We need a small motorised linear stage with 100 mm of stroke. Our dealers sell to people who build lab instruments, dispensers and camera rigs, and they keep asking for one that fits in tight places. Reckon on 1,500 a year. Dealers want to sell it at about 190 euros, so we have to build it for 75 or less. It has to stay inside 215 mm long, 35 wide and 48 high, motor included, and weigh no more than 700 g.

It should carry 3 kg lying flat, 1.5 kg on its side, or 1 kg standing upright, with the load's centre up to 40 mm off the table. It should push 35 N at 40 mm/s and 55 N when creeping, and come back to the same spot within 0.1 mm from either side. If the power goes off while it's upright, the load must stay where it is. Somebody will run it into its ends, and it has to survive that. It works indoors, clean and dry, up to four hours a day. A quick service every three months is fine. Customers have 24 V and bring their own drive electronics. Their brackets take four M4 screws on a 15 x 20 mm rectangle. Their base plates take M3 screws from above, in two rows 20 mm apart with a pair every 35 mm. Some will add limit switches, so leave them somewhere to fix a bracket.

We have mills, lathes, saws, a laser cutter, a press brake, a few printers and an assembly bench. Outside we can get plastics moulded, metal cast, extruded, plated or anodised, and all the usual catalogue motion parts. Dealers can't do fiddly adjustment, so it must work out of the box.

**Design reasoning**

## What the loads ask for

The creeping push sets the motor: 55 N, plus about 2 N of guide drag. The running case is 35 N at 40 mm/s. The upright load is about 10 N and must hold without power. The worst moment on the guide comes from pushing 55 N at the load's centre, 50 mm above the drive's axis: 2.8 N m. Carrying 1.5 kg on its side gives 15 N at 65 mm above the ball tracks, or 1 N m.

## Turning a small motor into 55 N

A stepper's position is known from the steps sent to it, so the stage needs no encoder. The 35 mm width limit rules out a 35.2 mm square motor, which leaves the 28 mm size (NEMA 11) at 60 mN m.

| Drive | At the brief's limits | Verdict |
|---|---|---|
| Toothed belt, 24 mm a turn | 55 N x 24 / 2π = 210 mN m | Far too much for this motor |
| Ball screw, 2 mm lead | Efficient, but 10 N turns it back with about 3 mN m | Relies on motor cogging or a brake, and costs more |
| Trapezoidal screw, 8 mm lead | Lead angle of 20 degrees | Runs back |
| Trapezoidal screw Tr8x2 | Lead angle of 5.2 degrees | Chosen |

With greased friction of 0.12, the Tr8x2 thread needs 57 N x 3.5 mm x 0.218 = 43 mN m. The bearings' friction brings that to about 44, out of 60. Running at 35 N plus drag needs 28 mN m at 1,200 rpm. Dry, at a friction of 0.20, 55 N takes the whole 60 mN m, so grease is part of the design.

The screw is the motor's own shaft. That saves a coupling, its length and its alignment. It also serves the 75 euro aim, as does the plain thread.

## Fitting 100 mm of stroke into 215

A motor folded beside the stage makes it about 58 mm wide. Folded underneath, it makes it about 66 mm high. Both break the limits, so the motor sits in line.

The body length adds up as 104.5 mm between stops + 38 carriage + two 7 mm plates + 3.5 for the nut's flange and screw heads = 160 mm. With the 32 mm motor the stage is 192 mm long.

## One rail, with the screw above it

Two 6 mm rods resting on their ends sag about 0.07 mm under 3 kg at mid-stroke (15 N each over 146 mm). The table height would then shift with every change of load. A rail screwed down along its length avoids this.

The guide is a 12 mm miniature ball rail (MGN12) with one short block. Such a block takes over 10 N m, against our 2.8 N m. The 9 mm size has its block screws 15 mm apart, which leaves 0.3 mm between their holes and the nut's 11 mm seat. The 12 mm size has them 20 mm apart and leaves 2.8 mm.

The screw axis lies 28 mm above the underside and 10 mm below the table.

## Lining up screw and nut without adjustment

The thread has 0.05 mm of backlash, which gives 0.1 mm of radial freedom. Everything that places the nut relative to the screw must stay inside that:

- The rail lies against one flank of a groove in the base. The groove is 12.15 mm wide, so the other flank stands 0.15 mm clear.
- A 3 mm dowel in a 3.02 mm slot centres each end plate, and a shoulder on the base squares it.
- A shoulder on the carriage lies against the guide block's side.
- The motor's pilot and the nut's body each sit in a bored seat.

I estimate the combined error at 0.08 mm, with tolerances added as squares. All of them at their worst would exceed 0.1 mm, so every stage gets a powered run over its full stroke.

## Where the thrust goes

Two 695 bearings in the motor hold the screw both ways. A threaded bearing nut takes up their end play, because a spring washer would give way in a stall. A third 695 in the far plate supports the tip. Its outer ring floats, so the screw can grow.

A stalled motor pushes 60 / (3.5 x 0.218) = 79 N. I allow 110 N for a slicker thread and a motor above its rating. At 23 mm above a plate's foot, with the screws 2.7 mm from the nearer tipping edge, that is 110 x 23 / 2.7 = 940 N, or 470 N for each M3 screw. A tightened M3 clamps with well over 1,000 N.

At the motor end the nut's screw heads meet the motor plate. At the far end the carriage meets the end plate, 0.35 mm before the guide's small seal screws would.

## Materials and processes at 1,500 a year

The aluminium pieces weigh about 170 g. In steel they would add some 320 g and break the mass limit. Casting tools would be slow to repay, and the seats would need boring anyway.

| Piece | Material | Process | What it asks of the shape |
|---|---|---|---|
| Base | Aluminium 6063-T6 | Extruded, sawn, milled | One constant section; groove finished and end steps cut afterwards |
| Motor plate, end plate | Aluminium 6061-T6, black anodised | Milled | Same foot; bores from the faces |
| Carriage | Aluminium 6061-T6, black anodised | Milled | Features reached from three set-ups |
| Lead nut | Acetal | Turned, then milled | Thread and pilot in one chucking |
| Motor with screw (stainless 303) | – | Bought whole | Screw ends made to order |
| Guide, far bearing, dowels, screws, plug, label | – | Bought | Standard sizes |

## Leads and heat

Four leads leave through a grommet under the motor's rear cap and end in a keyed four-way plug. The motor stands still, so no cable flexes. Its windings give off 2 x 0.95² x 2.2 = 4 W, which leaves through the motor plate.

## Building and servicing it

1. Fit the nut to the carriage.
2. Screw the motor to its plate and wind the carriage onto the greased screw.
3. Press the dowels into the base, screw down the rail and slide on the block.
4. Lower the motor group onto dowel and block. Drive the carriage screws from above, then the plate's screws from below.
5. Slide on the end plate with its bearing, then fit its screws, the washer and the tip screw.
6. Fit the plug and label, and run the stroke.

The screw is open, so regreasing needs no dismantling. The nut can be changed with the stage on its host: take out the tip screw and the motor's screws, and wind the motor and its screw out backwards.

## Check against the brief

- **Stroke 100 mm:** met, 104.5 between stops.
- **Size 215 x 35 x 48:** met, 192 x 30 x 42.1 over the label.
- **Mass 700 g:** met. It is declared at 600 g, and I estimate the pieces at about 480 g.
- **3 kg flat, 1.5 kg on its side, 1 kg upright:** met. The guide takes over 10 N m against 2.8, and lifting 1 kg takes about 14 N, or 11 mN m of the motor's 60.
- **55 N creeping:** to be tested. Greased, it needs 44 mN m, and the motor's 60 is a holding figure. Pushing upward with 1 kg aboard needs about 52, so we need the maker's pull-out torque.
- **35 N at 40 mm/s:** to be tested. It needs 28 mN m at 1,200 rpm from 24 V.
- **Return within 0.1 mm:** to be tested. Backlash takes 0.05, and nothing takes up wear. How soon the nut wears away the other 0.05 must be found before release.
- **Holding without power:** to be tested under vibration. The thread holds by itself only while friction stays above 0.09. If it slips, the motor needs a brake.
- **Running into the ends:** the stall load is carried; impact at full speed adds the energy of rotor and load, and is to be worked out and tested.
- **Service every three months:** to be tested. That is at most about 370 hours, and I plan new grease every 500, so each service must renew it.
- **Indoors, clean and dry:** met. The open screw is greased, and the guide has end seals.
- **24 V:** met, with a separate two-phase driver set to 0.95 A.
- **Brackets and base plates:** met. There are four M4 threads on 15 x 20 mm, and four pairs of M3 holes 35 mm apart in rows 20 mm apart.
- **Limit switches:** met, with three M3 threads in one side of the base.
- **No adjustment by dealers:** to be tested on every stage, by the powered run before dispatch.
- **75 euros:** not costed. The plain screw on the motor's shaft, the open-loop stepper and the catalogue guide serve it. Quotes and machining times have yet to be added up.

One more point stays open: the motor and its plate stand 4 mm above the table. A payload must not overhang the carriage toward the motor at that end of the stroke. You have yet to tell us whether customers can accept that; if not, the carriage must be made over 4 mm taller.

design.py (build123d, millimetres) builds the pieces and their assembly, and ends with product, the parts list, where each made piece names the folder of its shop programs. Its other words: bodies: what moves as one, the first standing still; joins: how the copies of a body hold; joints: a tree, each at 0 in the pose drawn; stops: copies that meet at the end of a range; couples: gears, screws, belts and cables; cables: drawn only; order: each copy with the way it comes from, and how far; show: about six seconds of the product at work; stands: false if it is held, hung or bolted down; mounted: what a wall, door or bench holds; carries: the load of its use; yearly: how many are made in a year; spec: the ratings, loads, sizes and flows of such a product; lead: screwed in along its way; drives: what moves each axis; tools: tool points with their payload.

FILE: design.py
"""Open lead-screw stage, 30 wide, 100 stroke: a NEMA 11 stepper whose shaft is a Tr8x2 screw drives a carriage on an MGN12 guide."""
import math

from build123d import *


# Stage
LENGTH, WIDTH, HEIGHT = 160, 30, 42
AXIS_Z = 28
CARRIAGE_X = 72.5
EDGE, LEAD_IN, BREAK = 0.3, 0.5, 0.15
PITCH = {1.6: 0.35, 2.5: 0.45, 3: 0.5, 4: 0.7, 13: 0.5}  # ISO coarse threads, and the bearing nut's fine one
CLEAR = {2.5: 2.9, 3: 3.4}
COUNTERBORE = 6
SOCKET_HEAD = {2.5: (4.5, 2.5, 2), 3: (5.5, 3, 2.5)}  # ISO 4762: diameter, height, key
LOW_HEAD = (5.5, 2, 2)  # DIN 7984 M3
KNURL_TEETH, KNURL_SIDE = 24, 0.2  # round the motor screws' heads
PAN_HEAD = {1.6: (3.2, 1.3), 2.5: (4.5, 1.7)}  # diameter, height
WASHER_D, WASHER_BORE, WASHER_T = 7, 3.2, 0.5  # ISO 7089 M3
M3_SCREW_L, NUT_SCREW_L, CARRIAGE_SCREW_L, MOTOR_SCREW_L = 8, 6, 16, 10
RUN_OUT = 2  # pitches of core hole under a blind thread

# Base: an extruded section, stepped at both ends for the plates
DECK_Z, LIP_Z, STEP_Z, SEAT_Z = 8.5, 10.5, 5, 7
LIP_TOP, LIP_FOOT = 1, 1.8
SEAT_W = 12.15  # the MGN12 rail's reference side lies against the +y flank, and the other flank stands clear
RELIEF_W, RELIEF_H = 12, 0.5  # along the underside
MOUNT_PITCH, MOUNT_PAIRS, MOUNT_ROWS, MOUNT_SINK = 35, 4, 20, 3.5
SWITCH_X, SWITCH_Z, SWITCH_DEPTH = (20, 83, 139), 5, 6  # M3 for limit switch brackets
FOOT_SPAN, FOOT_INSET, FOOT_SINK, FOOT_DEPTH = 18, 4, 3.2, 7.3  # two M3 from below into each plate
DOWEL_D, DOWEL_L, DOWEL_SINK, DOWEL_HOLE_D = 3, 6, 3, 2.98  # ISO 2338, pressed into each step on the rail's centre line
DOWEL_DRILL_D, DOWEL_DRILL_DEPTH = 2.8, 3.5  # flat-bottomed

# Plates
PLATE_T, PLATE_R = 7, 2
END_PLATE_Z = 36.5
PASSAGE_D, TIP_OPENING_D = 10, 9.5
SLOT_W, SLOT_ROOM = 3.02, 0.3  # the dowel in this slot centres a plate, and the step's shoulder squares it
FAR_BEARING_SINK, FAR_BEARING_FLOAT = 0.5, 0.5  # its outer ring floats, and the motor takes the thrust

# Ball bearing 695: two in the motor and one in the end plate
BEARING_BORE, BEARING_D, BEARING_W = 5, 13, 4
INNER_RING_D, OUTER_RING_BORE, RING_EDGE = 7.6, 10.4, 0.2
SHIELD_D, SHIELD_BORE, SHIELD_T = 11.4, 8, 0.2
BEARING_BALLS, BEARING_BALL_D, BEARING_PCD = 8, 2, 9

# Guide MGN12C, heights from the rail's underside
RAIL_L, RAIL_W, RAIL_H, RAIL_PITCH, RAIL_HOLES = 145, 12, 8, 25, 6
RAIL_HOLE_D, RAIL_SINK = 3.5, 4.5
BLOCK_L, BLOCK_W, BLOCK_LOW, BLOCK_TOP = 21.7, 27, 3, 13
BLOCK_HOLES, BLOCK_THREAD = (15, 20), 3.5
BLOCK_GAP, RETURN_L, SEAL_T, CAP_INSET, WIPER_GAP = 0.5, 5.5, 1, 0.2, 0.1
SEAL_SCREW_SPAN, SEAL_SCREW_Z, SEAL_SCREW_D, SEAL_SCREW_L, SEAL_THREAD = 16, 10.8, 1.6, 8, 2
BALL_D, BALLS, RACE_R, RACE_Y, RACE_Z, RETURN_Y = 2.38, 24, 1.22, 6.25, 5.6, 10.5  # two ball circuits
WIRE_D, WIRE_Y, WIRE_L, WIRE_HOOK = 0.5, 4.75, 30.5, 3.5  # ball retaining wire
WIRE_SLOT_W, WIRE_SLOT_Y = 0.8, 4.35
CAP_SLOT_X, CAP_SLOT_W, CAP_SLOT_Z = 1, 1, 8.5  # a shallow moulded slot in each side of a return cap

# Carriage
CARRIAGE_L, CARRIAGE_H = 38, 18
CARRIAGE_SINK = 5
DATUM_H = 1.5  # a shoulder under the +y edge lies against the MGN12C block's reference side
TABLE_HOLES, TABLE_SHIFT, TABLE_DEPTH = (15, 20), 7.5, 8  # M4 for the payload
NUT_SEAT_D, NUT_SEAT_DEPTH, NUT_THREAD_DEPTH = 11, 16, 4.5  # the seat is H7
POCKET_DEPTH, POCKET_GAP = 2, 0.25  # for the nut's flange

# Thread Tr8x2, ISO 2904, right-handed
SCREW_D, LEAD, THREAD_ANGLE = 8, 2, 30
SCREW_ROOT_D, NUT_BORE_D, NUT_ROOT_D = 5.5, 6, 8.5
SCREW_ROOT_W, NUT_ROOT_W = 0.65, 0.6  # leaves 0.05 of backlash, and so 0.1 of radial play

# Lead nut
NUT_L, NUT_D, NUT_MOUTH_D = 15, 10.97, 8.8  # its body is the pilot that centres it in the carriage
FLANGE_D, FLANGE_FLATS, FLANGE_T, FLANGE_R = 22, 14, 2.5, 2.5
NUT_PCD, NUT_HOLE_ANGLE = 16, 30

# Motor: face to NEMA 11. It is bought whole and tested, with its lead and with the rolled screw as its shaft.
MOTOR_W, MOTOR_CORNER = 28, 1.8
FRONT_L, STACK_L, REAR_L = 6.5, 17.5, 8
BOLT_SQUARE = 23
PILOT_D, PILOT_H, PILOT_PLAY, RECESS_DEPTH = 22, 1.65, 0.03, 2
NOTCH_DEPTH, NOTCH_R, NOTCH_BLEND = 3.2, 3, 2  # corner recesses for the tie screws' heads
FRONT_OPENING_D, REAR_OPENING_D = 9, 8.5
TIE_HOLE_D, TIE_L = 2.7, 25
HUB_D, HUB_H = 15.2, 1  # centres each cap in the stator's bore without play
ROOM_FLATS, ROOM_R, FRONT_ROOM, REAR_ROOM = 24.9, 1.6, 4.8, 6  # octagonal room for the coil ends
FRONT_WALL, REAR_WALL = 2, 1.2  # the floors of the bearing seats
POLES, POLE_W, POLE_TEETH, POLE_ANGLE = 8, 2.2, 6, 39
STATOR_BORE, SHOE_D, YOKE_FLATS = 15.2, 17.4, 23.8
ROTOR_D, ROTOR_TEETH, ROTOR_L, ROTOR_BORE = 15, 50, 6.5, 4.98  # pressed on the journal and ground there
TOOTH_GAP, TOOTH_H = 0.55, 0.4
MAGNET_D, MAGNET_BORE, MAGNET_L = 13.5, 5.1, 1.5
SPACER_D, SPACER_BORE, SPACER_L = 7, 5.1, 2
BEARING_NUT_L, BEARING_NUT_KEY = 1.8, 6  # M13x0.5, behind the rear bearing
LINER_T, END_T, RIM_FLATS, RIM_H, FLANGE_BORE = 0.25, 0.5, 24.5, 3.2, 16.4  # coil insulator
POST_D, POST_H, POST_R, POST_ANGLE, BOSS_D = 1.2, 1.2, 11.7, 67.5, 2.2
COIL_T, COIL_R, COIL_H, MAGNET_WIRE_D = 1.8, 9.05, 2.55, 0.3  # 38 turns a coil
LABEL_L, LABEL_W, LABEL_T, LABEL_R, LABEL_X = 34, 24, 0.1, 1.5, -11

# Terminal board and lead
BOARD_T, BOARD_BORE, BOARD_CUT, POST_HOLE_D = 0.8, 16.2, 2.4, 1.3
PAD_R, PAD_HOLE, COIL_PAD_ANGLES = 10.2, 0.8, (-50, -36, 36, 50)
PAD_W, PAD_L, PAD_T = 1.5, 2.6, 0.05
LEAD_D, LEAD_PITCH = 1, 2
GROMMET_W, GROMMET_LIP, GROMMET_SQUEEZE = 8.6, 0.8, 0.7
PLUG_W, PLUG_L, PLUG_H, PLUG_RIB, PLUG_X = 9.8, 6.8, 3.7, 0.8, -15  # JST PHR-4, lying under the motor

# Lead screw: rolled rod with its ends machined to order, from the shoulder at the front bearing
JOURNAL_D = 5  # k5, for the motor's 695 bearings and the rotor
TIP_D = 4.98  # slides into the far 695 bearing
TIP_L, TIP_THREAD, TIP_CHAMFER, TIP_SCREW_L = 3.9, 7, 0.75, 6

# Sizes that follow from those above
MOTOR_L = FRONT_L + STACK_L + REAR_L
STACK_X = -FRONT_L - STACK_L / 2
REAR_X = -FRONT_L - STACK_L
SHOULDER_X = -FRONT_WALL
ROTOR_X = SHOULDER_X - BEARING_W - SPACER_L
REAR_SPACER_X = ROTOR_X - 2 * ROTOR_L - MAGNET_L - SPACER_L
REAR_BEARING_X = REAR_SPACER_X - BEARING_W
FAR_BEARING_X = LENGTH - PLATE_T + FAR_BEARING_SINK
JOURNAL_L = SHOULDER_X - REAR_BEARING_X
SCREW_L = FAR_BEARING_X - SHOULDER_X
FRONT_SEAT = FRONT_L - FRONT_WALL
REAR_SEAT = REAR_L - REAR_WALL
FAR_SEAT = FAR_BEARING_SINK + BEARING_W + FAR_BEARING_FLOAT
SLOT_DEPTH = DOWEL_L - DOWEL_SINK + SLOT_ROOM
BLOCK_X = CARRIAGE_X + CARRIAGE_L / 2
CARRIAGE_Z = SEAT_Z + BLOCK_TOP
BORE_Z = AXIS_Z - CARRIAGE_Z
NUT_X = CARRIAGE_X + POCKET_DEPTH - FLANGE_T
FOOT_Y = STEP_Z - AXIS_Z
BOARD_X = REAR_X - RIM_H
WIRE_H = END_T + COIL_T + MAGNET_WIRE_D / 2
LEAD_H = RIM_H + BOARD_T + PAD_T + LEAD_D / 2


def row(pitch, count, middle=0):
    return [middle + pitch * (k - (count - 1) / 2) for k in range(count)]


def grid(x_span, y_span, middle=0):
    return [(x, y) for x in row(x_span, 2, middle) for y in row(y_span, 2)]


def polar(radius, angle):
    return radius * math.cos(math.radians(angle)), radius * math.sin(math.radians(angle))


def foot_points(inner_z):
    return [(x, abs(inner_z - PLATE_T + FOOT_INSET)) for x in row(FOOT_SPAN, 2)]


RAIL_POINTS = [(x, 0) for x in row(RAIL_PITCH, RAIL_HOLES, LENGTH / 2)]
MOUNT_POINTS = [(x, y) for x in row(MOUNT_PITCH, MOUNT_PAIRS, LENGTH / 2) for y in row(MOUNT_ROWS, 2)]
FOOT_POINTS = grid(LENGTH - 2 * FOOT_INSET, FOOT_SPAN, LENGTH / 2)
DOWEL_POINTS = [(x, 0) for x in row(LENGTH - 2 * FOOT_INSET, 2, LENGTH / 2)]
BOLT_POINTS = grid(BOLT_SQUARE, BOLT_SQUARE)
BLOCK_POINTS = grid(*BLOCK_HOLES)
SEAL_POINTS = grid(BLOCK_L, SEAL_SCREW_SPAN)
TABLE_POINTS = grid(*TABLE_HOLES, TABLE_SHIFT)
NUT_POINTS = [polar(NUT_PCD / 2, side + way * NUT_HOLE_ANGLE) for side in (0, 180) for way in (-1, 1)]
POST_POINTS = [polar(POST_R, way * POST_ANGLE - 90) for way in (-1, 1)]
LEAD_PADS = [(x, -PAD_R) for x in row(LEAD_PITCH, 4)]
COIL_PADS = [polar(PAD_R, angle - 90) for angle in COIL_PAD_ANGLES]
NUT_FACE = Plane((-CARRIAGE_L / 2, 0, BORE_Z), x_dir=(0, -1, 0), z_dir=(-1, 0, 0))
FOOT_FACE = Plane.XZ.offset(-FOOT_Y)
STANDING = (Align.CENTER, Align.CENTER, Align.MIN)
HANGING = (Align.CENTER, Align.CENTER, Align.MAX)


# Features and outlines that several pieces share

def blind_thread(d, depth):
    Cylinder(d / 2, depth, align=HANGING, mode=Mode.SUBTRACT)
    Cylinder((d - PITCH[d]) / 2, depth + RUN_OUT * PITCH[d], align=HANGING, mode=Mode.SUBTRACT)


def seat(d, depth, lead_in=EDGE):
    Cylinder(d / 2, depth, align=HANGING, mode=Mode.SUBTRACT)
    Cone(d / 2, d / 2 + lead_in, lead_in, align=HANGING, mode=Mode.SUBTRACT)


def thread_groove(root_d, root_w, open_d):
    """One turn of a trapezoidal groove about z, starting on +x at z = 0."""
    open_w = root_w + abs(open_d - root_d) * math.tan(math.radians(THREAD_ANGLE / 2))
    with BuildPart() as groove:
        with BuildLine() as path:
            Helix(LEAD, LEAD, root_d / 2)
        with BuildSketch(Plane.XZ):
            corners = [(root_d / 2, -root_w / 2), (open_d / 2, -open_w / 2), (open_d / 2, open_w / 2), (root_d / 2, root_w / 2)]
            Polygon(*(corners if open_d > root_d else corners[::-1]), align=None)
        sweep(path=path.line, is_frenet=True)
    return groove.part


def base_section(stock=0):
    """Corners (y, z) of the base's section; the extrusion carries stock in the rail's seat."""
    y, groove = WIDTH / 2, RAIL_W / 2 - stock
    half = [(RELIEF_W / 2 - RELIEF_H, RELIEF_H), (RELIEF_W / 2, 0), (y - EDGE, 0), (y, EDGE), (y, LIP_Z - EDGE), (y - EDGE, LIP_Z),
            (y - LIP_TOP, LIP_Z), (y - LIP_FOOT, DECK_Z), (groove, DECK_Z), (groove, SEAT_Z + stock)]
    return half + [(-u, v) for u, v in reversed(half)]


def plate_outline(top_z):
    with BuildSketch() as outline:
        with Locations((0, FOOT_Y)):
            Rectangle(WIDTH, top_z - STEP_Z, align=(Align.CENTER, Align.MIN))
        fillet(outline.vertices().group_by(Axis.Y)[-1], PLATE_R)
    return outline.sketch


def dowel_slot(inner_z):
    """On a plate's foot, open toward its inner face."""
    with BuildSketch() as slot:
        with Locations((0, inner_z)):
            SlotCenterToCenter(2 * (PLATE_T - FOOT_INSET + SLOT_ROOM), SLOT_W, rotation=90)
    return slot.sketch


def carriage_outline():
    with BuildSketch() as outline:
        RectangleRounded(CARRIAGE_L, WIDTH, EDGE)
    return outline.sketch


def flange_outline(gap=0):
    with BuildSketch() as outline:
        Circle(FLANGE_D / 2 + gap)
        Rectangle(2 * FLANGE_D, FLANGE_FLATS + 2 * gap, mode=Mode.INTERSECT)
        fillet(outline.vertices(), FLANGE_R + gap)
    return outline.sketch


def motor_outline():
    with BuildSketch() as outline:
        Rectangle(MOTOR_W, MOTOR_W)
        chamfer(outline.vertices(), MOTOR_CORNER)
    return outline.sketch


def octagon(flats, radius=0):
    with BuildSketch() as outline:
        RegularPolygon(flats / 2, POLES, major_radius=False, rotation=180 / POLES)
        if radius:
            fillet(outline.vertices(), radius)
    return outline.sketch


def coil_slots(liner=0):
    with BuildSketch() as slots:
        add(octagon(YOKE_FLATS - 2 * liner))
        Circle(SHOE_D / 2 + liner, mode=Mode.SUBTRACT)
        with PolarLocations(YOKE_FLATS / 2, POLES):
            Rectangle(YOKE_FLATS - STATOR_BORE, POLE_W + 2 * liner, mode=Mode.SUBTRACT)
    return slots.sketch


def slot_mouths():
    width = STATOR_BORE * math.sin(math.radians(180 / POLES - POLE_ANGLE / 2))
    with BuildSketch() as mouths:
        with PolarLocations((STATOR_BORE + SHOE_D) / 4, POLES, start_angle=180 / POLES):
            Rectangle(SHOE_D - STATOR_BORE, width)
    return mouths.sketch


def block_outline(inset, gap):
    """The guide block's section, with a gap to the rail; caps and seals are inset, and have screw holes."""
    with BuildSketch() as outline:
        with Locations((0, BLOCK_LOW + inset)):
            Rectangle(BLOCK_W - 2 * inset, BLOCK_TOP - BLOCK_LOW - 2 * inset, align=(Align.CENTER, Align.MIN))
        chamfer(outline.vertices(), EDGE)
        Rectangle(RAIL_W + 2 * gap, RAIL_H + gap, align=(Align.CENTER, Align.MIN), mode=Mode.SUBTRACT)
        if inset:
            with Locations((0, SEAL_SCREW_Z)), GridLocations(SEAL_SCREW_SPAN, 0, 2, 1):
                Circle(SEAL_SCREW_D / 2, mode=Mode.SUBTRACT)
    return outline.sketch


# Frame and carriage

def make_base():
    with BuildPart() as base:
        with BuildSketch(Plane.YZ):
            Polygon(*base_section(), align=None)
        extrude(amount=LENGTH)
        with Locations((0, RAIL_W / 2, SEAT_Z)):
            Box(LENGTH, SEAT_W, DECK_Z - SEAT_Z, align=(Align.MIN, Align.MAX, Align.MIN), mode=Mode.SUBTRACT)
        with Locations(*[(x, 0, STEP_Z) for x in (PLATE_T / 2, LENGTH - PLATE_T / 2)]):
            Box(PLATE_T, WIDTH, LIP_Z, align=STANDING, mode=Mode.SUBTRACT)
        with Locations(*RAIL_POINTS):
            Hole(3 / 2)  # M3 through, at the MGN12 rail's pitch
        with Locations(*MOUNT_POINTS, *FOOT_POINTS):
            Hole(CLEAR[3] / 2)
        with Locations(*[(x, y, DECK_Z) for x, y in MOUNT_POINTS]):
            Cylinder(COUNTERBORE / 2, MOUNT_SINK, align=HANGING, mode=Mode.SUBTRACT)
        with Locations(*[(x, y, STEP_Z) for x, y in DOWEL_POINTS]):
            seat(DOWEL_HOLE_D, DOWEL_SINK)
            Cylinder(DOWEL_DRILL_D / 2, DOWEL_DRILL_DEPTH, align=HANGING, mode=Mode.SUBTRACT)
        with Locations(*FOOT_POINTS):
            Cylinder(COUNTERBORE / 2, FOOT_SINK, align=STANDING, mode=Mode.SUBTRACT)
        with Locations(Plane.XZ.offset(WIDTH / 2)), Locations(*[(x, SWITCH_Z) for x in SWITCH_X]):
            blind_thread(3, SWITCH_DEPTH)
    return base.part


def plate_blank(top_z, inner_z):
    """A plate about the screw's axis; z = 0 is its motor-side face, and the face at inner_z looks at the carriage."""
    with BuildPart() as plate:
        extrude(plate_outline(top_z), PLATE_T)
        chamfer(plate.edges().group_by(Axis.Z)[0] + plate.edges().group_by(Axis.Z)[-1], EDGE)
        with Locations(FOOT_FACE), Locations(*foot_points(inner_z)):
            blind_thread(3, FOOT_DEPTH)
        extrude(FOOT_FACE * dowel_slot(inner_z), -SLOT_DEPTH, mode=Mode.SUBTRACT)
        extrude(FOOT_FACE.offset(-EDGE) * dowel_slot(inner_z), EDGE, taper=-45, mode=Mode.SUBTRACT)
    return plate.part


def make_motor_plate():
    with BuildPart() as plate:
        add(plate_blank(HEIGHT, PLATE_T))
        with Locations(Rot(180, 0, 0)):
            seat(PILOT_D, RECESS_DEPTH)  # NEMA 11 pilot
        with Locations((0, 0, PLATE_T)):
            seat(PASSAGE_D, PLATE_T, BREAK)
        with Locations(*BOLT_POINTS):
            Hole(CLEAR[2.5] / 2)
    return plate.part


def make_end_plate():
    with BuildPart() as plate:
        add(plate_blank(END_PLATE_Z, 0))
        with Locations(Rot(180, 0, 0)):
            seat(BEARING_D, FAR_SEAT, LEAD_IN)  # H7 for a 695 bearing
        with Locations((0, 0, PLATE_T)):
            seat(TIP_OPENING_D, PLATE_T, BREAK)
    return plate.part


def make_carriage():
    with BuildPart() as carriage:
        extrude(Plane.XY.offset(-DATUM_H) * carriage_outline(), DATUM_H + CARRIAGE_H)
        chamfer(carriage.edges().group_by(Axis.Z)[-1], BREAK)
        with BuildSketch(Plane.YZ):
            Polygon((-WIDTH, 0), (-WIDTH, -DATUM_H), (BLOCK_W / 2 + EDGE, -DATUM_H), (BLOCK_W / 2, EDGE - DATUM_H), (BLOCK_W / 2, 0), align=None)
        extrude(amount=CARRIAGE_L / 2, both=True, mode=Mode.SUBTRACT)
        with Locations((0, 0, CARRIAGE_H)):
            with Locations(*BLOCK_POINTS):
                Hole(CLEAR[3] / 2)  # MGN12C hole pattern
                seat(COUNTERBORE, CARRIAGE_SINK, BREAK)
            with Locations(*TABLE_POINTS):
                blind_thread(4, TABLE_DEPTH)
        extrude(NUT_FACE * flange_outline(POCKET_GAP), -POCKET_DEPTH, mode=Mode.SUBTRACT)
        with Locations(NUT_FACE.offset(-POCKET_DEPTH)):
            Hole(PASSAGE_D / 2)
            seat(NUT_SEAT_D, NUT_SEAT_DEPTH - POCKET_DEPTH)
            with Locations(*NUT_POINTS):
                blind_thread(3, NUT_THREAD_DEPTH)
    return carriage.part


# Screw and nut

def screw_profile():
    """Corners (r, z) of the lead screw over its thread's crests."""
    journal, crest, tip = JOURNAL_D / 2, SCREW_D / 2, TIP_D / 2
    return [(journal - EDGE, -JOURNAL_L), (journal, EDGE - JOURNAL_L), (journal, 0), (crest - EDGE, 0), (crest, EDGE),
            (crest, SCREW_L - TIP_CHAMFER), (crest - TIP_CHAMFER, SCREW_L), (tip, SCREW_L),
            (tip, SCREW_L + TIP_L - EDGE), (tip - EDGE, SCREW_L + TIP_L)]


def make_lead_screw():
    groove = thread_groove(SCREW_ROOT_D, SCREW_ROOT_W, SCREW_D + 0.4)
    with BuildPart() as screw:
        with BuildSketch(Plane.XZ):
            Polygon((0, -JOURNAL_L), *screw_profile(), (0, SCREW_L + TIP_L), align=None)
        revolve(axis=Axis.Z)
        with Locations((0, 0, SCREW_L + TIP_L)):
            blind_thread(3, TIP_THREAD)
        with Locations(*[(0, 0, k * LEAD) for k in range(-1, math.ceil(SCREW_L / LEAD) + 1)]):
            add(groove, mode=Mode.SUBTRACT)
    return screw.part


def make_lead_nut():
    groove = thread_groove(NUT_ROOT_D, NUT_ROOT_W, NUT_BORE_D - 0.4)
    with BuildPart() as nut:
        Cylinder(NUT_D / 2, NUT_L, align=STANDING)
        chamfer(nut.edges().sort_by(Axis.Z)[-1], EDGE)
        extrude(flange_outline(), FLANGE_T)
        with Locations(Rot(180, 0, 0), Pos(0, 0, NUT_L)):
            seat(NUT_BORE_D, NUT_L, (NUT_MOUTH_D - NUT_BORE_D) / 2)
        with Locations(*NUT_POINTS):
            Hole(CLEAR[3] / 2)
        with Locations(*[(0, 0, k * LEAD) for k in range(-1, math.ceil(NUT_L / LEAD) + 1)]):
            add(groove, mode=Mode.SUBTRACT)
    return nut.part


# Motor

def cap_blank(length, room, bearing_seat, opening):
    """An end cap; z = 0 lies on the stator, and the hub stands up into its bore."""
    # The caps are die-cast and then machined, and are drawn without draft
    with BuildPart() as cap:
        extrude(motor_outline(), -length)
        chamfer(cap.edges().filter_by(Plane.XY), BREAK)
        extrude(octagon(ROOM_FLATS, ROOM_R), -room, mode=Mode.SUBTRACT)
        with Locations((0, 0, HUB_H)):
            Cylinder(HUB_D / 2, HUB_H + room, align=HANGING)
        chamfer(cap.edges().sort_by(Axis.Z)[-1], BREAK)
        with Locations((0, 0, HUB_H)):
            seat(BEARING_D, HUB_H + bearing_seat)  # H7 for a 695 bearing
        Hole(opening / 2)
    return cap.part


def make_front_cap():
    with BuildPart() as cap:
        add(cap_blank(FRONT_L, FRONT_ROOM, FRONT_SEAT, FRONT_OPENING_D))
        with Locations((0, 0, -FRONT_L)):
            Cylinder((PILOT_D - PILOT_PLAY) / 2, PILOT_H, align=HANGING)
        chamfer(cap.edges().sort_by(Axis.Z)[0], EDGE)
        Hole(FRONT_OPENING_D / 2)
        with Locations(*BOLT_POINTS):
            Hole(2.5 / 2)  # M2.5 through: motor screws from the front, tie screws from behind
    return cap.part


def make_rear_cap():
    with BuildPart() as cap:
        add(cap_blank(REAR_L, REAR_ROOM, REAR_SEAT, REAR_OPENING_D))
        with BuildSketch(mode=Mode.PRIVATE) as back:
            Rectangle(MOTOR_W, MOTOR_W)
            with GridLocations(BOLT_SQUARE + 2 * NOTCH_R, BOLT_SQUARE + 2 * NOTCH_R, 2, 2):
                RectangleRounded(4 * NOTCH_R, 4 * NOTCH_R, NOTCH_R, mode=Mode.SUBTRACT)
            fillet([v for v in back.vertices() if math.isclose(max(abs(v.X), abs(v.Y)), MOTOR_W / 2)], NOTCH_BLEND)
        with BuildSketch(Plane.XY.offset(-REAR_L)):
            Rectangle(MOTOR_W, MOTOR_W)
            add(back.sketch, mode=Mode.SUBTRACT)
        extrude(amount=NOTCH_DEPTH, mode=Mode.SUBTRACT)
        with Locations(*BOLT_POINTS):
            Hole(TIE_HOLE_D / 2)
        with Locations((0, -(MOTOR_W + ROOM_FLATS) / 4)):
            Box(GROMMET_W, MOTOR_W - ROOM_FLATS, REAR_ROOM, align=HANGING, mode=Mode.SUBTRACT)  # for the lead
    return cap.part


def make_stator_stack():
    # Stator and rotor are stacks of laminations, drawn solid
    step = 360 / ROTOR_TEETH
    with BuildPart() as stack:
        with BuildSketch():
            add(motor_outline())
            Circle(STATOR_BORE / 2, mode=Mode.SUBTRACT)
            add(coil_slots(), mode=Mode.SUBTRACT)
            add(slot_mouths(), mode=Mode.SUBTRACT)
            with PolarLocations(0, POLES), Locations(*[Rot(0, 0, a) * Pos(STATOR_BORE / 2, 0) for a in row(step, POLE_TEETH - 1)]):
                Rectangle(2 * TOOTH_H, TOOTH_GAP, mode=Mode.SUBTRACT)
            with Locations(*BOLT_POINTS):
                Circle(TIE_HOLE_D / 2, mode=Mode.SUBTRACT)
        extrude(amount=STACK_L / 2, both=True)
    return stack.part


def make_coil_insulator():
    """Lines the slots to the middle of the stack; z = 0 lies on the stack's end."""
    with BuildPart() as insulator:
        with BuildSketch():
            add(octagon(RIM_FLATS))
            Circle(FLANGE_BORE / 2, mode=Mode.SUBTRACT)
        extrude(amount=RIM_H)
        extrude(coil_slots(), LINER_T - STACK_L / 2, dir=(0, 0, 1))
        with BuildSketch(Plane.XY.offset(END_T)):
            add(octagon(YOKE_FLATS - 2 * LINER_T))
            Circle(SHOE_D / 2 + LINER_T, mode=Mode.SUBTRACT)
        extrude(amount=RIM_H, mode=Mode.SUBTRACT)
        extrude(coil_slots(LINER_T), STACK_L, both=True, mode=Mode.SUBTRACT)
        extrude(slot_mouths(), STACK_L, both=True, mode=Mode.SUBTRACT)
        with Locations(*POST_POINTS):
            Cylinder(BOSS_D / 2, RIM_H, align=STANDING)
            Cylinder(POST_D / 2, RIM_H + POST_H, align=STANDING)
    return insulator.part


def make_coil():
    """Wound round the pole that points along +x."""
    width, length = POLE_W + 2 * LINER_T, STACK_L + 2 * END_T
    with BuildPart() as coil:
        with BuildSketch(Plane.YZ.offset(COIL_R)):
            RectangleRounded(width + 2 * COIL_T, length + 2 * COIL_T, COIL_T)
            Rectangle(width, length, mode=Mode.SUBTRACT)
        extrude(amount=COIL_H)
    return coil.part


def make_rotor_half():
    with BuildPart() as half:
        with BuildSketch():
            Circle(ROTOR_D / 2)
            Circle(ROTOR_BORE / 2, mode=Mode.SUBTRACT)
            with PolarLocations(ROTOR_D / 2, ROTOR_TEETH):
                Rectangle(2 * TOOTH_H, TOOTH_GAP, mode=Mode.SUBTRACT)
        extrude(amount=ROTOR_L)
    return half.part


def ring(outside, bore, width, edge=0):
    with BuildPart() as part:
        Cylinder(outside / 2, width, align=STANDING)
        Hole(bore / 2)
        if edge:
            chamfer(part.edges().filter_by(GeomType.CIRCLE), edge)
    return part.part


def make_rotor_magnet():
    return ring(MAGNET_D, MAGNET_BORE, MAGNET_L)


def make_rotor_spacer():
    return ring(SPACER_D, SPACER_BORE, SPACER_L)


def make_bearing_inner_ring():
    with BuildPart() as inner:
        add(ring(INNER_RING_D, BEARING_BORE, BEARING_W, RING_EDGE))
        with Locations((0, 0, BEARING_W / 2)):
            Torus(BEARING_PCD / 2, BEARING_BALL_D / 2 + 0.02, mode=Mode.SUBTRACT)
    return inner.part


def make_bearing_outer_ring():
    # The shields and the balls are drawn in one with this ring, without their cage
    with BuildPart() as outer:
        add(ring(BEARING_D, OUTER_RING_BORE, BEARING_W, RING_EDGE))
        with Locations((0, 0, 0), (0, 0, BEARING_W)):
            Cylinder(SHIELD_D / 2, 2 * SHIELD_T, mode=Mode.SUBTRACT)
        with Locations((0, 0, SHIELD_T), (0, 0, BEARING_W - 2 * SHIELD_T)):
            add(ring(SHIELD_D, SHIELD_BORE, SHIELD_T))
        with Locations((0, 0, BEARING_W / 2)), PolarLocations(BEARING_PCD / 2, BEARING_BALLS):
            Sphere(BEARING_BALL_D / 2)
    return outer.part


def make_bearing_nut():
    """Its rim bears on the rear bearing's outer ring alone, and takes the thrust toward the motor; z = 0 lies on that ring."""
    # A key through the rear cap's opening turns it until the end play is gone, and threadlocker keeps it there
    with BuildPart() as nut:
        Cylinder(BEARING_D / 2, BEARING_NUT_L, align=STANDING)
        chamfer(nut.edges().filter_by(GeomType.CIRCLE), RING_EDGE)
        Cylinder(SHIELD_D / 2, EDGE, align=STANDING, mode=Mode.SUBTRACT)
        with BuildSketch():
            RegularPolygon(BEARING_NUT_KEY / 2, 6, major_radius=False)
        extrude(amount=BEARING_NUT_L, mode=Mode.SUBTRACT)
    return nut.part


def board_outline():
    with BuildSketch() as outline:
        add(octagon(RIM_FLATS))
        Circle(BOARD_BORE / 2, mode=Mode.SUBTRACT)
        with Locations((0, -BOARD_CUT)):
            Rectangle(MOTOR_W, MOTOR_W, align=(Align.CENTER, Align.MIN), mode=Mode.SUBTRACT)
    return outline.sketch


def make_terminal_board():
    """Copper and solder lie on the rear face only: the leads lie flat on its pads, and the windings' ends come up to it through four holes."""
    with BuildPart() as board:
        extrude(board_outline(), BOARD_T)
        with Locations(*[(x, y, BOARD_T) for x, y in LEAD_PADS]):
            Box(PAD_W, PAD_L, PAD_T, align=STANDING)
        with Locations(*POST_POINTS):
            Hole(POST_HOLE_D / 2)
        with Locations(*COIL_PADS):
            Hole(PAD_HOLE / 2)
    return board.part


def make_lead_grommet():
    """Moulded on the leads. The rear cap squeezes it against the stator, and its lips take a pull; in the cap's coordinates."""
    wall = (MOTOR_W - ROOM_FLATS) / 2
    on_floor = (Align.CENTER, Align.MIN, Align.MIN)
    with BuildPart() as grommet:
        with Locations((0, -MOTOR_W / 2, -REAR_ROOM)):
            Box(GROMMET_W, wall, REAR_ROOM + GROMMET_SQUEEZE, align=on_floor)
            for y, height in ((-GROMMET_LIP, REAR_ROOM), (wall, REAR_ROOM - RIM_H - BOARD_T)):
                with Locations((0, y)):
                    Box(GROMMET_W + 2 * GROMMET_LIP, GROMMET_LIP, height, align=on_floor)
        with Locations(Plane.XZ), Locations(*[(x, -LEAD_H) for x, _ in LEAD_PADS]):
            Hole(LEAD_D / 2, MOTOR_W)
    return grommet.part


def make_lead_plug():
    """Four-way plug with a polarising rib; the leads enter at y = 0."""
    with BuildPart() as plug:
        Box(PLUG_W, PLUG_L, PLUG_H, align=(Align.CENTER, Align.MIN, Align.MIN))
        Box(2 * LEAD_PITCH, PLUG_L, PLUG_H + PLUG_RIB, align=(Align.CENTER, Align.MIN, Align.MIN))
        with Locations(*[(x, PLUG_L, PLUG_H / 2) for x, _ in LEAD_PADS]):
            Box(LEAD_D, PLUG_L, LEAD_D, mode=Mode.SUBTRACT)
    return plug.part


def make_rating_label():
    with BuildPart() as label:
        with BuildSketch():
            RectangleRounded(LABEL_L, LABEL_W, LABEL_R)
        extrude(amount=LABEL_T)
    return label.part


# Guide

def make_guide_rail():
    with BuildPart() as rail:
        with BuildSketch(Plane.YZ) as section:
            Rectangle(RAIL_W, RAIL_H, align=(Align.CENTER, Align.MIN))
            chamfer(section.vertices(), EDGE)
            with Locations((0, RACE_Z)):
                with GridLocations(2 * RACE_Y, 0, 2, 1):
                    Circle(RACE_R, mode=Mode.SUBTRACT)
                with GridLocations(RAIL_W, 0, 2, 1):
                    Rectangle(RAIL_W - 2 * WIRE_SLOT_Y, WIRE_SLOT_W, mode=Mode.SUBTRACT)
        extrude(amount=RAIL_L / 2, both=True)
        with Locations((0, 0, RAIL_H)), GridLocations(RAIL_PITCH, 0, RAIL_HOLES, 1):
            Hole(RAIL_HOLE_D / 2)
            seat(COUNTERBORE, RAIL_SINK)
    return rail.part


def make_guide_block():
    with BuildPart() as block:
        with BuildSketch(Plane.YZ):
            add(block_outline(0, BLOCK_GAP))
            with Locations(*[(side * y, RACE_Z) for side in (-1, 1) for y in (RACE_Y, RETURN_Y)]):
                Circle(RACE_R, mode=Mode.SUBTRACT)
        extrude(amount=BLOCK_L / 2, both=True)
        with Locations(*[(x, y, BLOCK_TOP) for x, y in BLOCK_POINTS]):
            Hole(3 / 2, BLOCK_THREAD)
        with Locations(*[Pos(x, y, SEAL_SCREW_Z) * Rot(0, 90, 0) for x, y in SEAL_POINTS]):
            Hole(SEAL_SCREW_D / 2, SEAL_THREAD)
    return block.part


def make_return_cap():
    """Turns the balls round at the block's +x end; x = 0 lies on the block."""
    with BuildPart() as cap:
        extrude(Plane.YZ * block_outline(CAP_INSET, BLOCK_GAP), RETURN_L)
        with Locations((CAP_SLOT_X, 0, CAP_SLOT_Z)), GridLocations(0, BLOCK_W - 2 * CAP_INSET, 1, 2):
            Box(CAP_SLOT_W, 2 * EDGE, BLOCK_TOP, align=STANDING, mode=Mode.SUBTRACT)
        with Locations((0, 0, RACE_Z)):
            with GridLocations(0, RACE_Y + RETURN_Y, 1, 2):
                Torus((RETURN_Y - RACE_Y) / 2, RACE_R, mode=Mode.SUBTRACT)
            with Locations(((WIRE_L - BLOCK_L) / 2, 0)):
                Cylinder(WIRE_D / 2, 2 * (WIRE_Y + WIRE_HOOK), rotation=(90, 0, 0), mode=Mode.SUBTRACT)
    return cap.part


def make_end_seal():
    with BuildPart() as seal:
        with BuildSketch(Plane.YZ):
            add(block_outline(CAP_INSET, WIPER_GAP))
            with Locations((0, RACE_Z)), GridLocations(2 * RACE_Y, 0, 2, 1):
                Circle(RACE_R - WIPER_GAP)
        extrude(amount=SEAL_T)
    return seal.part


def make_ball_circuit():
    # The loose balls of one circuit, along the race and back through the return bore, are drawn as one piece
    with BuildSketch() as track:
        SlotCenterToCenter(BLOCK_L, RETURN_Y - RACE_Y)
    with BuildPart() as circuit:
        with Locations(*[track.wire() @ (k / BALLS) for k in range(BALLS)]):
            Sphere(BALL_D / 2)
    return circuit.part


def make_retaining_wire():
    with BuildPart() as wire:
        with BuildLine() as path:
            FilletPolyline((-WIRE_L / 2, WIRE_HOOK), (-WIRE_L / 2, 0), (WIRE_L / 2, 0), (WIRE_L / 2, WIRE_HOOK), radius=WIRE_D)
        with BuildSketch(Plane(path.line @ 0, z_dir=path.line % 0)):
            Circle(WIRE_D / 2)
        sweep()
    return wire.part


# Screws: the origin lies under the head, the shank points to -z

def shank(d, length):
    with BuildPart() as part:
        Cylinder(d / 2, length, align=HANGING)
        chamfer(part.edges().sort_by(Axis.Z)[0], 0.12 * d)
    return part.part


def socket_screw(d, length, head_d, head_h, key, knurled=False):
    with BuildPart() as screw:
        Cylinder(head_d / 2, head_h, align=STANDING)
        chamfer(screw.edges().sort_by(Axis.Z)[-1], head_h / 10)
        if knurled:
            with BuildSketch(), PolarLocations(head_d / 2, KNURL_TEETH):
                Rectangle(KNURL_SIDE, KNURL_SIDE, rotation=45)
            extrude(amount=0.7 * head_h, mode=Mode.SUBTRACT)
        add(shank(d, length))
        with BuildSketch(Plane.XY.offset(head_h)):
            RegularPolygon(key / 2, 6, major_radius=False)
        extrude(amount=-0.55 * head_h, mode=Mode.SUBTRACT)
    return screw.part


def pan_screw(d, length):
    head_d, head_h = PAN_HEAD[d]
    with BuildPart() as screw:
        Cylinder(head_d / 2, head_h, align=STANDING)
        fillet(screw.edges().sort_by(Axis.Z)[-1], head_h / 2)
        add(shank(d, length))
        with BuildSketch(Plane.XY.offset(head_h)):
            Rectangle(d, d / 4)
            Rectangle(d / 4, d)
        extrude(amount=-head_h / 2, mode=Mode.SUBTRACT)
    return screw.part


def make_m3_screw():
    return socket_screw(3, M3_SCREW_L, *SOCKET_HEAD[3])


def make_nut_screw():
    return socket_screw(3, NUT_SCREW_L, *SOCKET_HEAD[3])


def make_carriage_screw():
    return socket_screw(3, CARRIAGE_SCREW_L, *SOCKET_HEAD[3])


def make_motor_screw():
    return socket_screw(2.5, MOTOR_SCREW_L, *SOCKET_HEAD[2.5], knurled=True)


def make_tip_screw():
    return socket_screw(3, TIP_SCREW_L, *LOW_HEAD)


def make_tip_washer():
    return ring(WASHER_D, WASHER_BORE, WASHER_T)  # bridges the inner ring's chamfer under the tip screw's head


def make_tie_screw():
    return pan_screw(2.5, TIE_L)


def make_seal_screw():
    return pan_screw(SEAL_SCREW_D, SEAL_SCREW_L)


def make_dowel():
    with BuildPart() as dowel:
        Cylinder(DOWEL_D / 2, DOWEL_L, align=STANDING)
        chamfer(dowel.edges().filter_by(GeomType.CIRCLE), EDGE)
    return dowel.part


def on_axis(x, way=1):
    """A place on the screw's axis: z along the stage, forward or back, and y up."""
    return Plane((x, 0, AXIS_Z), x_dir=(0, way, 0), z_dir=(way, 0, 0)).location

if __name__ == "__main__":
    m3_screw, carriage_screw, motor_screw = make_m3_screw(), make_carriage_screw(), make_motor_screw()
    nut_screw, tie_screw, seal_screw, dowel = make_nut_screw(), make_tie_screw(), make_seal_screw(), make_dowel()
    inner_ring, outer_ring = make_bearing_inner_ring(), make_bearing_outer_ring()
    insulator, coil, rotor_half, spacer = make_coil_insulator(), make_coil(), make_rotor_half(), make_rotor_spacer()
    return_cap, end_seal, balls, wire = make_return_cap(), make_end_seal(), make_ball_circuit(), make_retaining_wire()
    motor_bearings = [on_axis(x) for x in (SHOULDER_X - BEARING_W, REAR_BEARING_X)]
    block = Pos(BLOCK_X, 0, SEAT_Z)
    sides = [block * Rot(0, 0, angle) for angle in (0, 180)]
    seal_face = BLOCK_L / 2 + RETURN_L + SEAL_T
    screw_turn = 360 * (0.5 - (NUT_X - SHOULDER_X) / LEAD) % 360  # lays the screw's ridge in the nut's groove
    assembly = Compound(children=[
        Pos(0, 0, 0) * make_base(),  # Base-1
        *[Pos(x, y, STEP_Z - DOWEL_SINK) * dowel for x, y in DOWEL_POINTS],  # Dowel
        on_axis(0) * make_motor_plate(),  # Motor plate-1
        on_axis(LENGTH - PLATE_T) * make_end_plate(),  # End plate-1
        *[Pos(x, y, FOOT_SINK) * Rot(180, 0, 0) * m3_screw for x, y in FOOT_POINTS],  # Plate screw
        Pos(LENGTH / 2, 0, SEAT_Z) * make_guide_rail(),  # Guide rail-1
        *[Pos(x, y, SEAT_Z + RAIL_H - RAIL_SINK) * m3_screw for x, y in RAIL_POINTS],  # Rail screw
        block * make_guide_block(),  # Guide block-1
        *[side * Pos(BLOCK_L / 2, 0, 0) * return_cap for side in sides],  # Return cap
        *[side * Pos(seal_face - SEAL_T, 0, 0) * end_seal for side in sides],  # End seal
        *[side * Pos(seal_face, y, SEAL_SCREW_Z) * Rot(0, 90, 0) * seal_screw for side in sides for y in row(SEAL_SCREW_SPAN, 2)],  # Seal screw
        *[side * Pos(0, (RACE_Y + RETURN_Y) / 2, RACE_Z) * balls for side in sides],  # Ball circuit
        *[side * Pos(0, WIRE_Y, RACE_Z) * wire for side in sides],  # Retaining wire
        Pos(BLOCK_X, 0, CARRIAGE_Z) * make_carriage(),  # Carriage-1
        *[Pos(BLOCK_X + x, y, CARRIAGE_Z + CARRIAGE_H - CARRIAGE_SINK) * carriage_screw for x, y in BLOCK_POINTS],  # Carriage screw
        on_axis(NUT_X) * make_lead_nut(),  # Lead nut-1
        *[on_axis(NUT_X, -1) * Pos(x, y) * nut_screw for x, y in NUT_POINTS],  # Nut screw
        on_axis(SHOULDER_X) * Rot(0, 0, screw_turn) * make_lead_screw(),  # Lead screw-1
        on_axis(FAR_BEARING_X + BEARING_W) * make_tip_washer(),  # Tip washer-1
        on_axis(FAR_BEARING_X + BEARING_W + WASHER_T) * make_tip_screw(),  # Tip screw-1
        on_axis(FAR_BEARING_X) * inner_ring,  # Bearing inner ring-1
        on_axis(FAR_BEARING_X) * outer_ring,  # Bearing outer ring-1
        *[place * inner_ring for place in motor_bearings],  # Motor bearing inner ring
        *[place * outer_ring for place in motor_bearings],  # Motor bearing outer ring
        *[on_axis(x) * spacer for x in (ROTOR_X, REAR_SPACER_X)],  # Rotor spacer
        on_axis(ROTOR_X - ROTOR_L) * rotor_half,  # Rotor half-1
        on_axis(ROTOR_X - ROTOR_L - MAGNET_L) * make_rotor_magnet(),  # Rotor magnet-1
        on_axis(REAR_SPACER_X + SPACER_L) * Rot(0, 0, 180 / ROTOR_TEETH) * rotor_half,  # Rotor half-2
        on_axis(REAR_BEARING_X, -1) * make_bearing_nut(),  # Bearing nut-1
        on_axis(-FRONT_L, -1) * make_front_cap(),  # Front cap-1
        on_axis(REAR_X) * make_rear_cap(),  # Rear cap-1
        on_axis(STACK_X) * make_stator_stack(),  # Stator stack-1
        *[place * insulator for place in (on_axis(-FRONT_L), on_axis(REAR_X, -1))],  # Coil insulator
        *[on_axis(STACK_X) * Rot(0, 0, 360 * k / POLES) * coil for k in range(POLES)],  # Coil
        on_axis(BOARD_X, -1) * make_terminal_board(),  # Terminal board-1
        on_axis(REAR_X) * make_lead_grommet(),  # Lead grommet-1
        Pos(PLUG_X, WIDTH / 2 - PLUG_L, 0) * make_lead_plug(),  # Lead plug-1
        *[on_axis(NOTCH_DEPTH - MOTOR_L, -1) * Pos(x, y) * tie_screw for x, y in BOLT_POINTS],  # Tie screw
        *[on_axis(PLATE_T) * Pos(x, y) * motor_screw for x, y in BOLT_POINTS],  # Motor screw
        Pos(LABEL_X, 0, HEIGHT) * make_rating_label(),  # Rating label-1
    ])


# The product

def copies(name, count):
    return [f"{name}-{k + 1}" for k in range(count)]


def put(names, way, travel):
    return {"put": names, "from": way, "travel": travel}


def thread(d, start, end, male=False):
    return {"male": male, "d": d, "pitch": PITCH[d], "from": start, "to": end}


def at(place, x, y, z):
    return [round(v, 2) for v in (place * Pos(x, y, z)).position]


def motor_lead(k, colour):
    """From the terminal board, down through the grommet, to the plug."""
    x, y, z = at(on_axis(REAR_X, -1), *LEAD_PADS[k], LEAD_H)
    entry = [PLUG_X - y, WIDTH / 2 - PLUG_L, PLUG_H / 2]
    return {"d": LEAD_D, "finish": f"{colour} plastic", "through": [
        ["frame", [x, y, z], DOWN], ["frame", [x, y, HEIGHT - MOTOR_W - 2 * GROMMET_LIP], DOWN],
        ["frame", [x + 6, y + 1.5, 5], [1, 0.5, -0.5]], ["frame", entry, SIDEWAYS]]}


def winding_wire(place, radius, angles, heights):
    """Enamelled wire laid round the axis over the coils' ends."""
    start, end = angles
    through = []
    for angle, height in zip((start, (start + end) / 2, end), heights):
        way = Vector(*polar(1, angle + math.copysign(90, end - start)))
        through.append(["frame", at(place, *polar(radius, angle), height), at(Location((0, 0, 0), place.orientation), *way)])
    return {"d": MAGNET_WIRE_D, "finish": "copper", "through": through}


def coil_link(pole):
    """Joins a coil to the next of its phase, over the front end of the coil between them."""
    radius, step = COIL_R + COIL_H * (1 + 2 * (pole % 2)) / 4, 360 / POLES
    return winding_wire(on_axis(-FRONT_L), radius, (pole * step, (pole + 2) * step), (WIRE_H, WIRE_H + 0.5, WIRE_H))


def coil_end(pad, pole):
    """From a phase's first or last coil to its pad on the terminal board."""
    angles = (180 - pole * 360 / POLES, COIL_PAD_ANGLES[pad] - 90)
    angles = (angles[1] + (angles[0] - angles[1] + 180) % 360 - 180, angles[1])
    return winding_wire(on_axis(REAR_X, -1), PAD_R, angles, (WIRE_H, (WIRE_H + RIM_H) / 2, RIM_H - MAGNET_WIRE_D / 2))


FORWARD, BACK, SIDEWAYS, UP, DOWN = [1, 0, 0], [-1, 0, 0], [0, 1, 0], [0, 0, 1], [0, 0, -1]
ON_AXIS = [0, 0, AXIS_Z]
TRAVEL = [PLATE_T + SOCKET_HEAD[3][1] - NUT_X, LENGTH - PLATE_T - CARRIAGE_L - CARRIAGE_X]
MOTOR = ("NEMA 11 hybrid stepper motor with integral rolled Tr8x2 lead screw, PTFE-greased, 28 x 32, 1.8 deg, 2 phases, 0.95 A, 2.2 ohm, 60 mN m, "
         "bearings set without end play, pilot run-out 0.05, 4 x AWG 26 flying leads")
GUIDE = "MGN12C miniature linear ball guide, 145 mm rail"
BLOCK_PARTS = ["Guide block-1", *copies("Return cap", 2), *copies("End seal", 2), *copies("Seal screw", 4), *copies("Ball circuit", 2), *copies("Retaining wire", 2)]
STATOR_PARTS = ["Stator stack-1", *copies("Coil insulator", 2), *copies("Coil", POLES), "Terminal board-1", "Lead grommet-1",
                "Front cap-1", "Rear cap-1", *copies("Tie screw", 4), *copies("Motor bearing outer ring", 2), "Bearing nut-1"]
ROTOR_PARTS = ["Lead screw-1", *copies("Rotor half", 2), "Rotor magnet-1", *copies("Rotor spacer", 2), *copies("Motor bearing inner ring", 2)]

product = {
    "name": "Lead-screw linear stage, 100 mm stroke",
    "yearly": 1500,
    "pieces": {
        "Base": {"folder": "base", "material": "aluminium 6063-T6", "finish": "aluminium"},
        "Motor plate": {"folder": "motor_plate", "material": "aluminium 6061-T6", "finish": "black anodised"},
        "End plate": {"folder": "end_plate", "material": "aluminium 6061-T6", "finish": "black anodised"},
        "Carriage": {"folder": "carriage", "material": "aluminium 6061-T6", "finish": "black anodised"},
        "Lead nut": {"folder": "lead_nut", "material": "acetal (POM)", "finish": "black plastic"},
        "Lead screw": {"bought": MOTOR, "material": "stainless steel 303", "finish": "stainless steel", "grams": 50,
                       "threads": [thread(3, [0, 0, SCREW_L + TIP_L], [0, 0, SCREW_L + TIP_L - TIP_THREAD])]},
        "Front cap": {"bought": MOTOR, "material": "aluminium A380", "finish": "black paint", "grams": 8.7,
                      "threads": [thread(2.5, [x, y, 0], [x, y, -FRONT_L]) for x, y in BOLT_POINTS]},
        "Rear cap": {"bought": MOTOR, "material": "aluminium A380", "finish": "black paint", "grams": 7.5,
                     "threads": [thread(BEARING_D, [0, 0, REAR_BEARING_X - REAR_X], [0, 0, -REAR_SEAT])]},
        "Stator stack": {"bought": MOTOR, "material": "electrical steel M400-50A", "finish": "#222225 paint", "grams": 52},
        "Coil insulator": {"bought": MOTOR, "material": "PA6-GF30", "finish": "white plastic", "grams": 0.8},
        "Coil": {"bought": MOTOR, "material": "copper", "finish": "copper", "grams": 1.2},
        "Terminal board": {"bought": MOTOR, "material": "FR4", "finish": "green plastic", "grams": 0.2},
        "Rotor half": {"bought": MOTOR, "material": "electrical steel M400-50A", "finish": "steel", "grams": 7.3},
        "Rotor magnet": {"bought": MOTOR, "material": "NdFeB", "finish": "nickel", "grams": 1.4},
        "Rotor spacer": {"bought": MOTOR, "material": "brass C360", "finish": "brass", "grams": 0.3},
        "Motor bearing inner ring": {"bought": MOTOR, "material": "bearing steel 100Cr6", "finish": "steel", "grams": 0.8},
        "Motor bearing outer ring": {"bought": MOTOR, "material": "bearing steel 100Cr6", "finish": "steel", "grams": 1.7},
        "Bearing nut": {"bought": MOTOR, "material": "free-cutting steel 11SMnPb30", "finish": "blackened steel", "grams": 1.2,
                        "threads": [thread(BEARING_D, [0, 0, 0], [0, 0, BEARING_NUT_L], male=True)]},
        "Tie screw": {"bought": MOTOR, "material": "cold-heading steel C10C", "finish": "zinc steel", "grams": 1.1,
                      "threads": [thread(2.5, [0, 0, 0], [0, 0, -TIE_L], male=True)]},
        "Lead grommet": {"bought": MOTOR, "material": "rubber", "finish": "black rubber", "grams": 0.2},
        "Lead plug": {"bought": "JST PHR-4 plug with crimp contacts", "material": "PA6", "finish": "white plastic", "grams": 0.4},
        "Bearing inner ring": {"bought": "BEARING 695", "finish": "steel"},
        "Bearing outer ring": {"bought": "BEARING 695", "finish": "steel"},
        "Rating label": {"bought": f"self-adhesive label {LABEL_L} x {LABEL_W}", "material": "PET", "finish": "white plastic", "grams": 0.1},
        "Guide rail": {"bought": GUIDE, "material": "bearing steel 100Cr6", "finish": "steel", "grams": 94},
        "Guide block": {"bought": GUIDE, "material": "bearing steel 100Cr6", "finish": "steel", "grams": 28,
                        "threads": [*[thread(3, [x, y, BLOCK_TOP], [x, y, BLOCK_TOP - BLOCK_THREAD]) for x, y in BLOCK_POINTS],
                                    *[thread(SEAL_SCREW_D, [x, y, SEAL_SCREW_Z], [x - math.copysign(SEAL_THREAD, x), y, SEAL_SCREW_Z]) for x, y in SEAL_POINTS]]},
        "Return cap": {"bought": GUIDE, "material": "acetal (POM)", "finish": "#0b7a45 plastic", "grams": 1.2},
        "End seal": {"bought": GUIDE, "material": "rubber NBR", "finish": "#c8140f plastic", "grams": 0.25},
        "Seal screw": {"bought": GUIDE, "material": "stainless steel 304", "finish": "stainless steel", "grams": 0.2,
                       "threads": [thread(SEAL_SCREW_D, [0, 0, 0], [0, 0, -SEAL_SCREW_L], male=True)]},
        "Ball circuit": {"bought": GUIDE, "material": "bearing steel 100Cr6", "finish": "chrome", "grams": 1.3},
        "Retaining wire": {"bought": GUIDE, "material": "stainless spring steel 301", "finish": "stainless steel", "grams": 0.06},
        "Plate screw": {"bought": f"ISO4762 M3x{M3_SCREW_L}", "finish": "stainless steel"},
        "Rail screw": {"bought": f"ISO4762 M3x{M3_SCREW_L}", "finish": "blackened steel"},
        "Nut screw": {"bought": f"ISO4762 M3x{NUT_SCREW_L}", "finish": "stainless steel"},
        "Carriage screw": {"bought": f"ISO4762 M3x{CARRIAGE_SCREW_L}", "finish": "stainless steel"},
        "Motor screw": {"bought": f"ISO4762 M2.5x{MOTOR_SCREW_L}", "finish": "stainless steel"},
        "Dowel": {"bought": f"ISO2338 {DOWEL_D}x{DOWEL_L}", "finish": "stainless steel"},
        "Tip washer": {"bought": "ISO7089 M3", "finish": "blackened steel"},
        "Tip screw": {"bought": f"DIN7984 M3x{TIP_SCREW_L} low-head socket screw", "material": "stainless steel 304", "finish": "stainless steel", "grams": 0.7,
                      "threads": [thread(3, [0, 0, 0], [0, 0, -TIP_SCREW_L], male=True)]},
    },
    "bodies": {
        "frame": ["Base-1"],
        "screw": [*ROTOR_PARTS, "Tip screw-1", "Tip washer-1", "Bearing inner ring-1"],
        "carriage": ["Carriage-1", "Lead nut-1", *copies("Nut screw", 4), *copies("Carriage screw", 4), *BLOCK_PARTS],
    },
    "joins": [
        *[[pin, "Base-1", "press"] for pin in copies("Dowel", 2)],
        ["Rating label-1", "Stator stack-1", "glue"],
        # The screw that turns, the bearing nut and the screws that clamp acetal have medium threadlocker, which a key undoes
        ["Tip screw-1", "Lead screw-1", "glue"],
        ["Bearing nut-1", "Rear cap-1", "glue"],
        *[[screw, "Carriage-1", "glue"] for screw in copies("Nut screw", 4)],
    ],
    "joints": [
        {"name": "travel", "type": "slide", "on": "frame", "moves": "carriage", "at": [BLOCK_X, 0, SEAT_Z + RACE_Z], "axis": FORWARD, "range": TRAVEL},
        {"name": "screw", "type": "hinge", "on": "frame", "moves": "screw", "at": ON_AXIS, "axis": FORWARD},
    ],
    "stops": [
        {"joint": "travel", "at": TRAVEL[0], "between": ["Nut screw-1", "Motor plate-1"]},
        {"joint": "travel", "at": TRAVEL[1], "between": ["Carriage-1", "End plate-1"]},
    ],
    "couples": [{"follows": "screw", "drive": "travel", "ratio": -360 / LEAD, "between": ["Lead screw-1", "Lead nut-1"]}],
    # Thrust is 55 N near standstill and 35 N at 1,200 rpm; weight, drag and speeding up take 5 N with 3 kg level, and 14 N with 1 kg upright.
    # Screw and nut run in synthetic PTFE grease, NLGI 2, renewed every 500 hours: at a friction of 0.12, 55 N ask 44 of the motor's 60 mN m.
    # A stall of up to 110 N goes into the front cap one way and the bearing nut the other, and the rotor keeps 0.5 from both hubs.
    "drives": [{"joint": "travel", "by": ["Stator stack-1", "Rotor half-1"], "rated": 35, "peak": 55, "speed": 40}],
    "tools": [{"on": "Carriage-1", "at": [BLOCK_X, 0, CARRIAGE_Z + CARRIAGE_H], "payload_kg": 3}],
    # Supply: 24 V, 1 A into a separate two-phase chopper driver set to 0.95 A a phase; the host's stop button cuts that supply.
    # Phase A: black and green leads, coils 1, 3, 5 and 7 in series. Phase B: red and blue leads, coils 2, 4, 6 and 8 in series.
    # The leads end in one keyed plug rated 2 A. The stage has no brake, encoder, sensor, guard or fan; the motor's 4 W leave through its plate.
    "cables": [
        *[motor_lead(k, colour) for k, colour in enumerate(("black", "green", "red", "blue"))],
        *[coil_link(pole) for pole in (0, 2, 4, 5, 7, 1)],
        *[coil_end(pad, pole) for pad, pole in enumerate((0, 6, 5, 3))],
    ],
    # Rail, plates and carriage are held against their shoulders while their screws are driven, and nothing is adjusted afterwards:
    # the dowels, those shoulders and the pilots of motor and nut bring screw and nut within about 0.08
    # of each other (their tolerances added as squares), inside the thread's 0.1 of radial play.
    "order": [
        {"group": "slide", "steps": [
            {"put": ["Carriage-1"]},
            put(["Lead nut-1"], BACK, 20),
            put(copies("Nut screw", 4), BACK, 12),
        ]},
        {"group": "drive", "steps": [
            {"put": STATOR_PARTS + ROTOR_PARTS},
            put(["Motor plate-1"], FORWARD, 162),
            put(copies("Motor screw", 4), FORWARD, 12),
            {**put(["@slide"], FORWARD, 92), "lead": LEAD, "at": ON_AXIS},
        ]},
        {"group": "far bearing", "steps": [
            {"put": ["End plate-1"]},
            put(["Bearing inner ring-1", "Bearing outer ring-1"], BACK, 8),
        ]},
        {"put": ["Base-1"]},
        put(copies("Dowel", 2), UP, 10),
        put(["Guide rail-1"], UP, 10),
        put(copies("Rail screw", RAIL_HOLES), UP, 15),
        put(BLOCK_PARTS, FORWARD, 90),
        put(["@drive"], UP, 20),
        put(copies("Carriage screw", 4), UP, 24),
        put(["Plate screw-1", "Plate screw-2"], DOWN, 14),
        put(["@far bearing"], FORWARD, 10),
        put(["Plate screw-3", "Plate screw-4"], DOWN, 14),
        put(["Tip washer-1"], FORWARD, 5),
        put(["Tip screw-1"], FORWARD, 10),
        put(["Lead plug-1"], SIDEWAYS, 10),
        put(["Rating label-1"], UP, 5),
    ],
    "show": [
        {"move": {"travel": -60}, "seconds": 1.5},
        {"move": {"travel": 40}, "seconds": 2.5},
        {"move": {"travel": -20}, "seconds": 1.5},
        {"move": {"travel": 0}, "seconds": 0.5},
    ],
    "carries": [{"on": ["Carriage-1"], "newtons": 30}, {"on": ["Carriage-1"], "newtons": 15, "way": SIDEWAYS}, {"on": ["Carriage-1"], "newtons": 10, "way": BACK}],
    "stands": False,
    "mounted": ["Base-1"],
    "spec": {
        "size": [LENGTH + MOTOR_L, WIDTH, HEIGHT],
        "grams": 600,
        "volts": 24,
        "mates": [["Front cap-1", "NEMA 11"], ["Carriage-1", "M4"]],
        "work": [{"drive": "screw", "by": "motor", "out": "travel", "travel": 100, "newtons": 35, "rated": 60}],
        "loads": [{"on": "Carriage-1", "newtons": 55, "way": way} for way in (FORWARD, BACK)],
    },
}
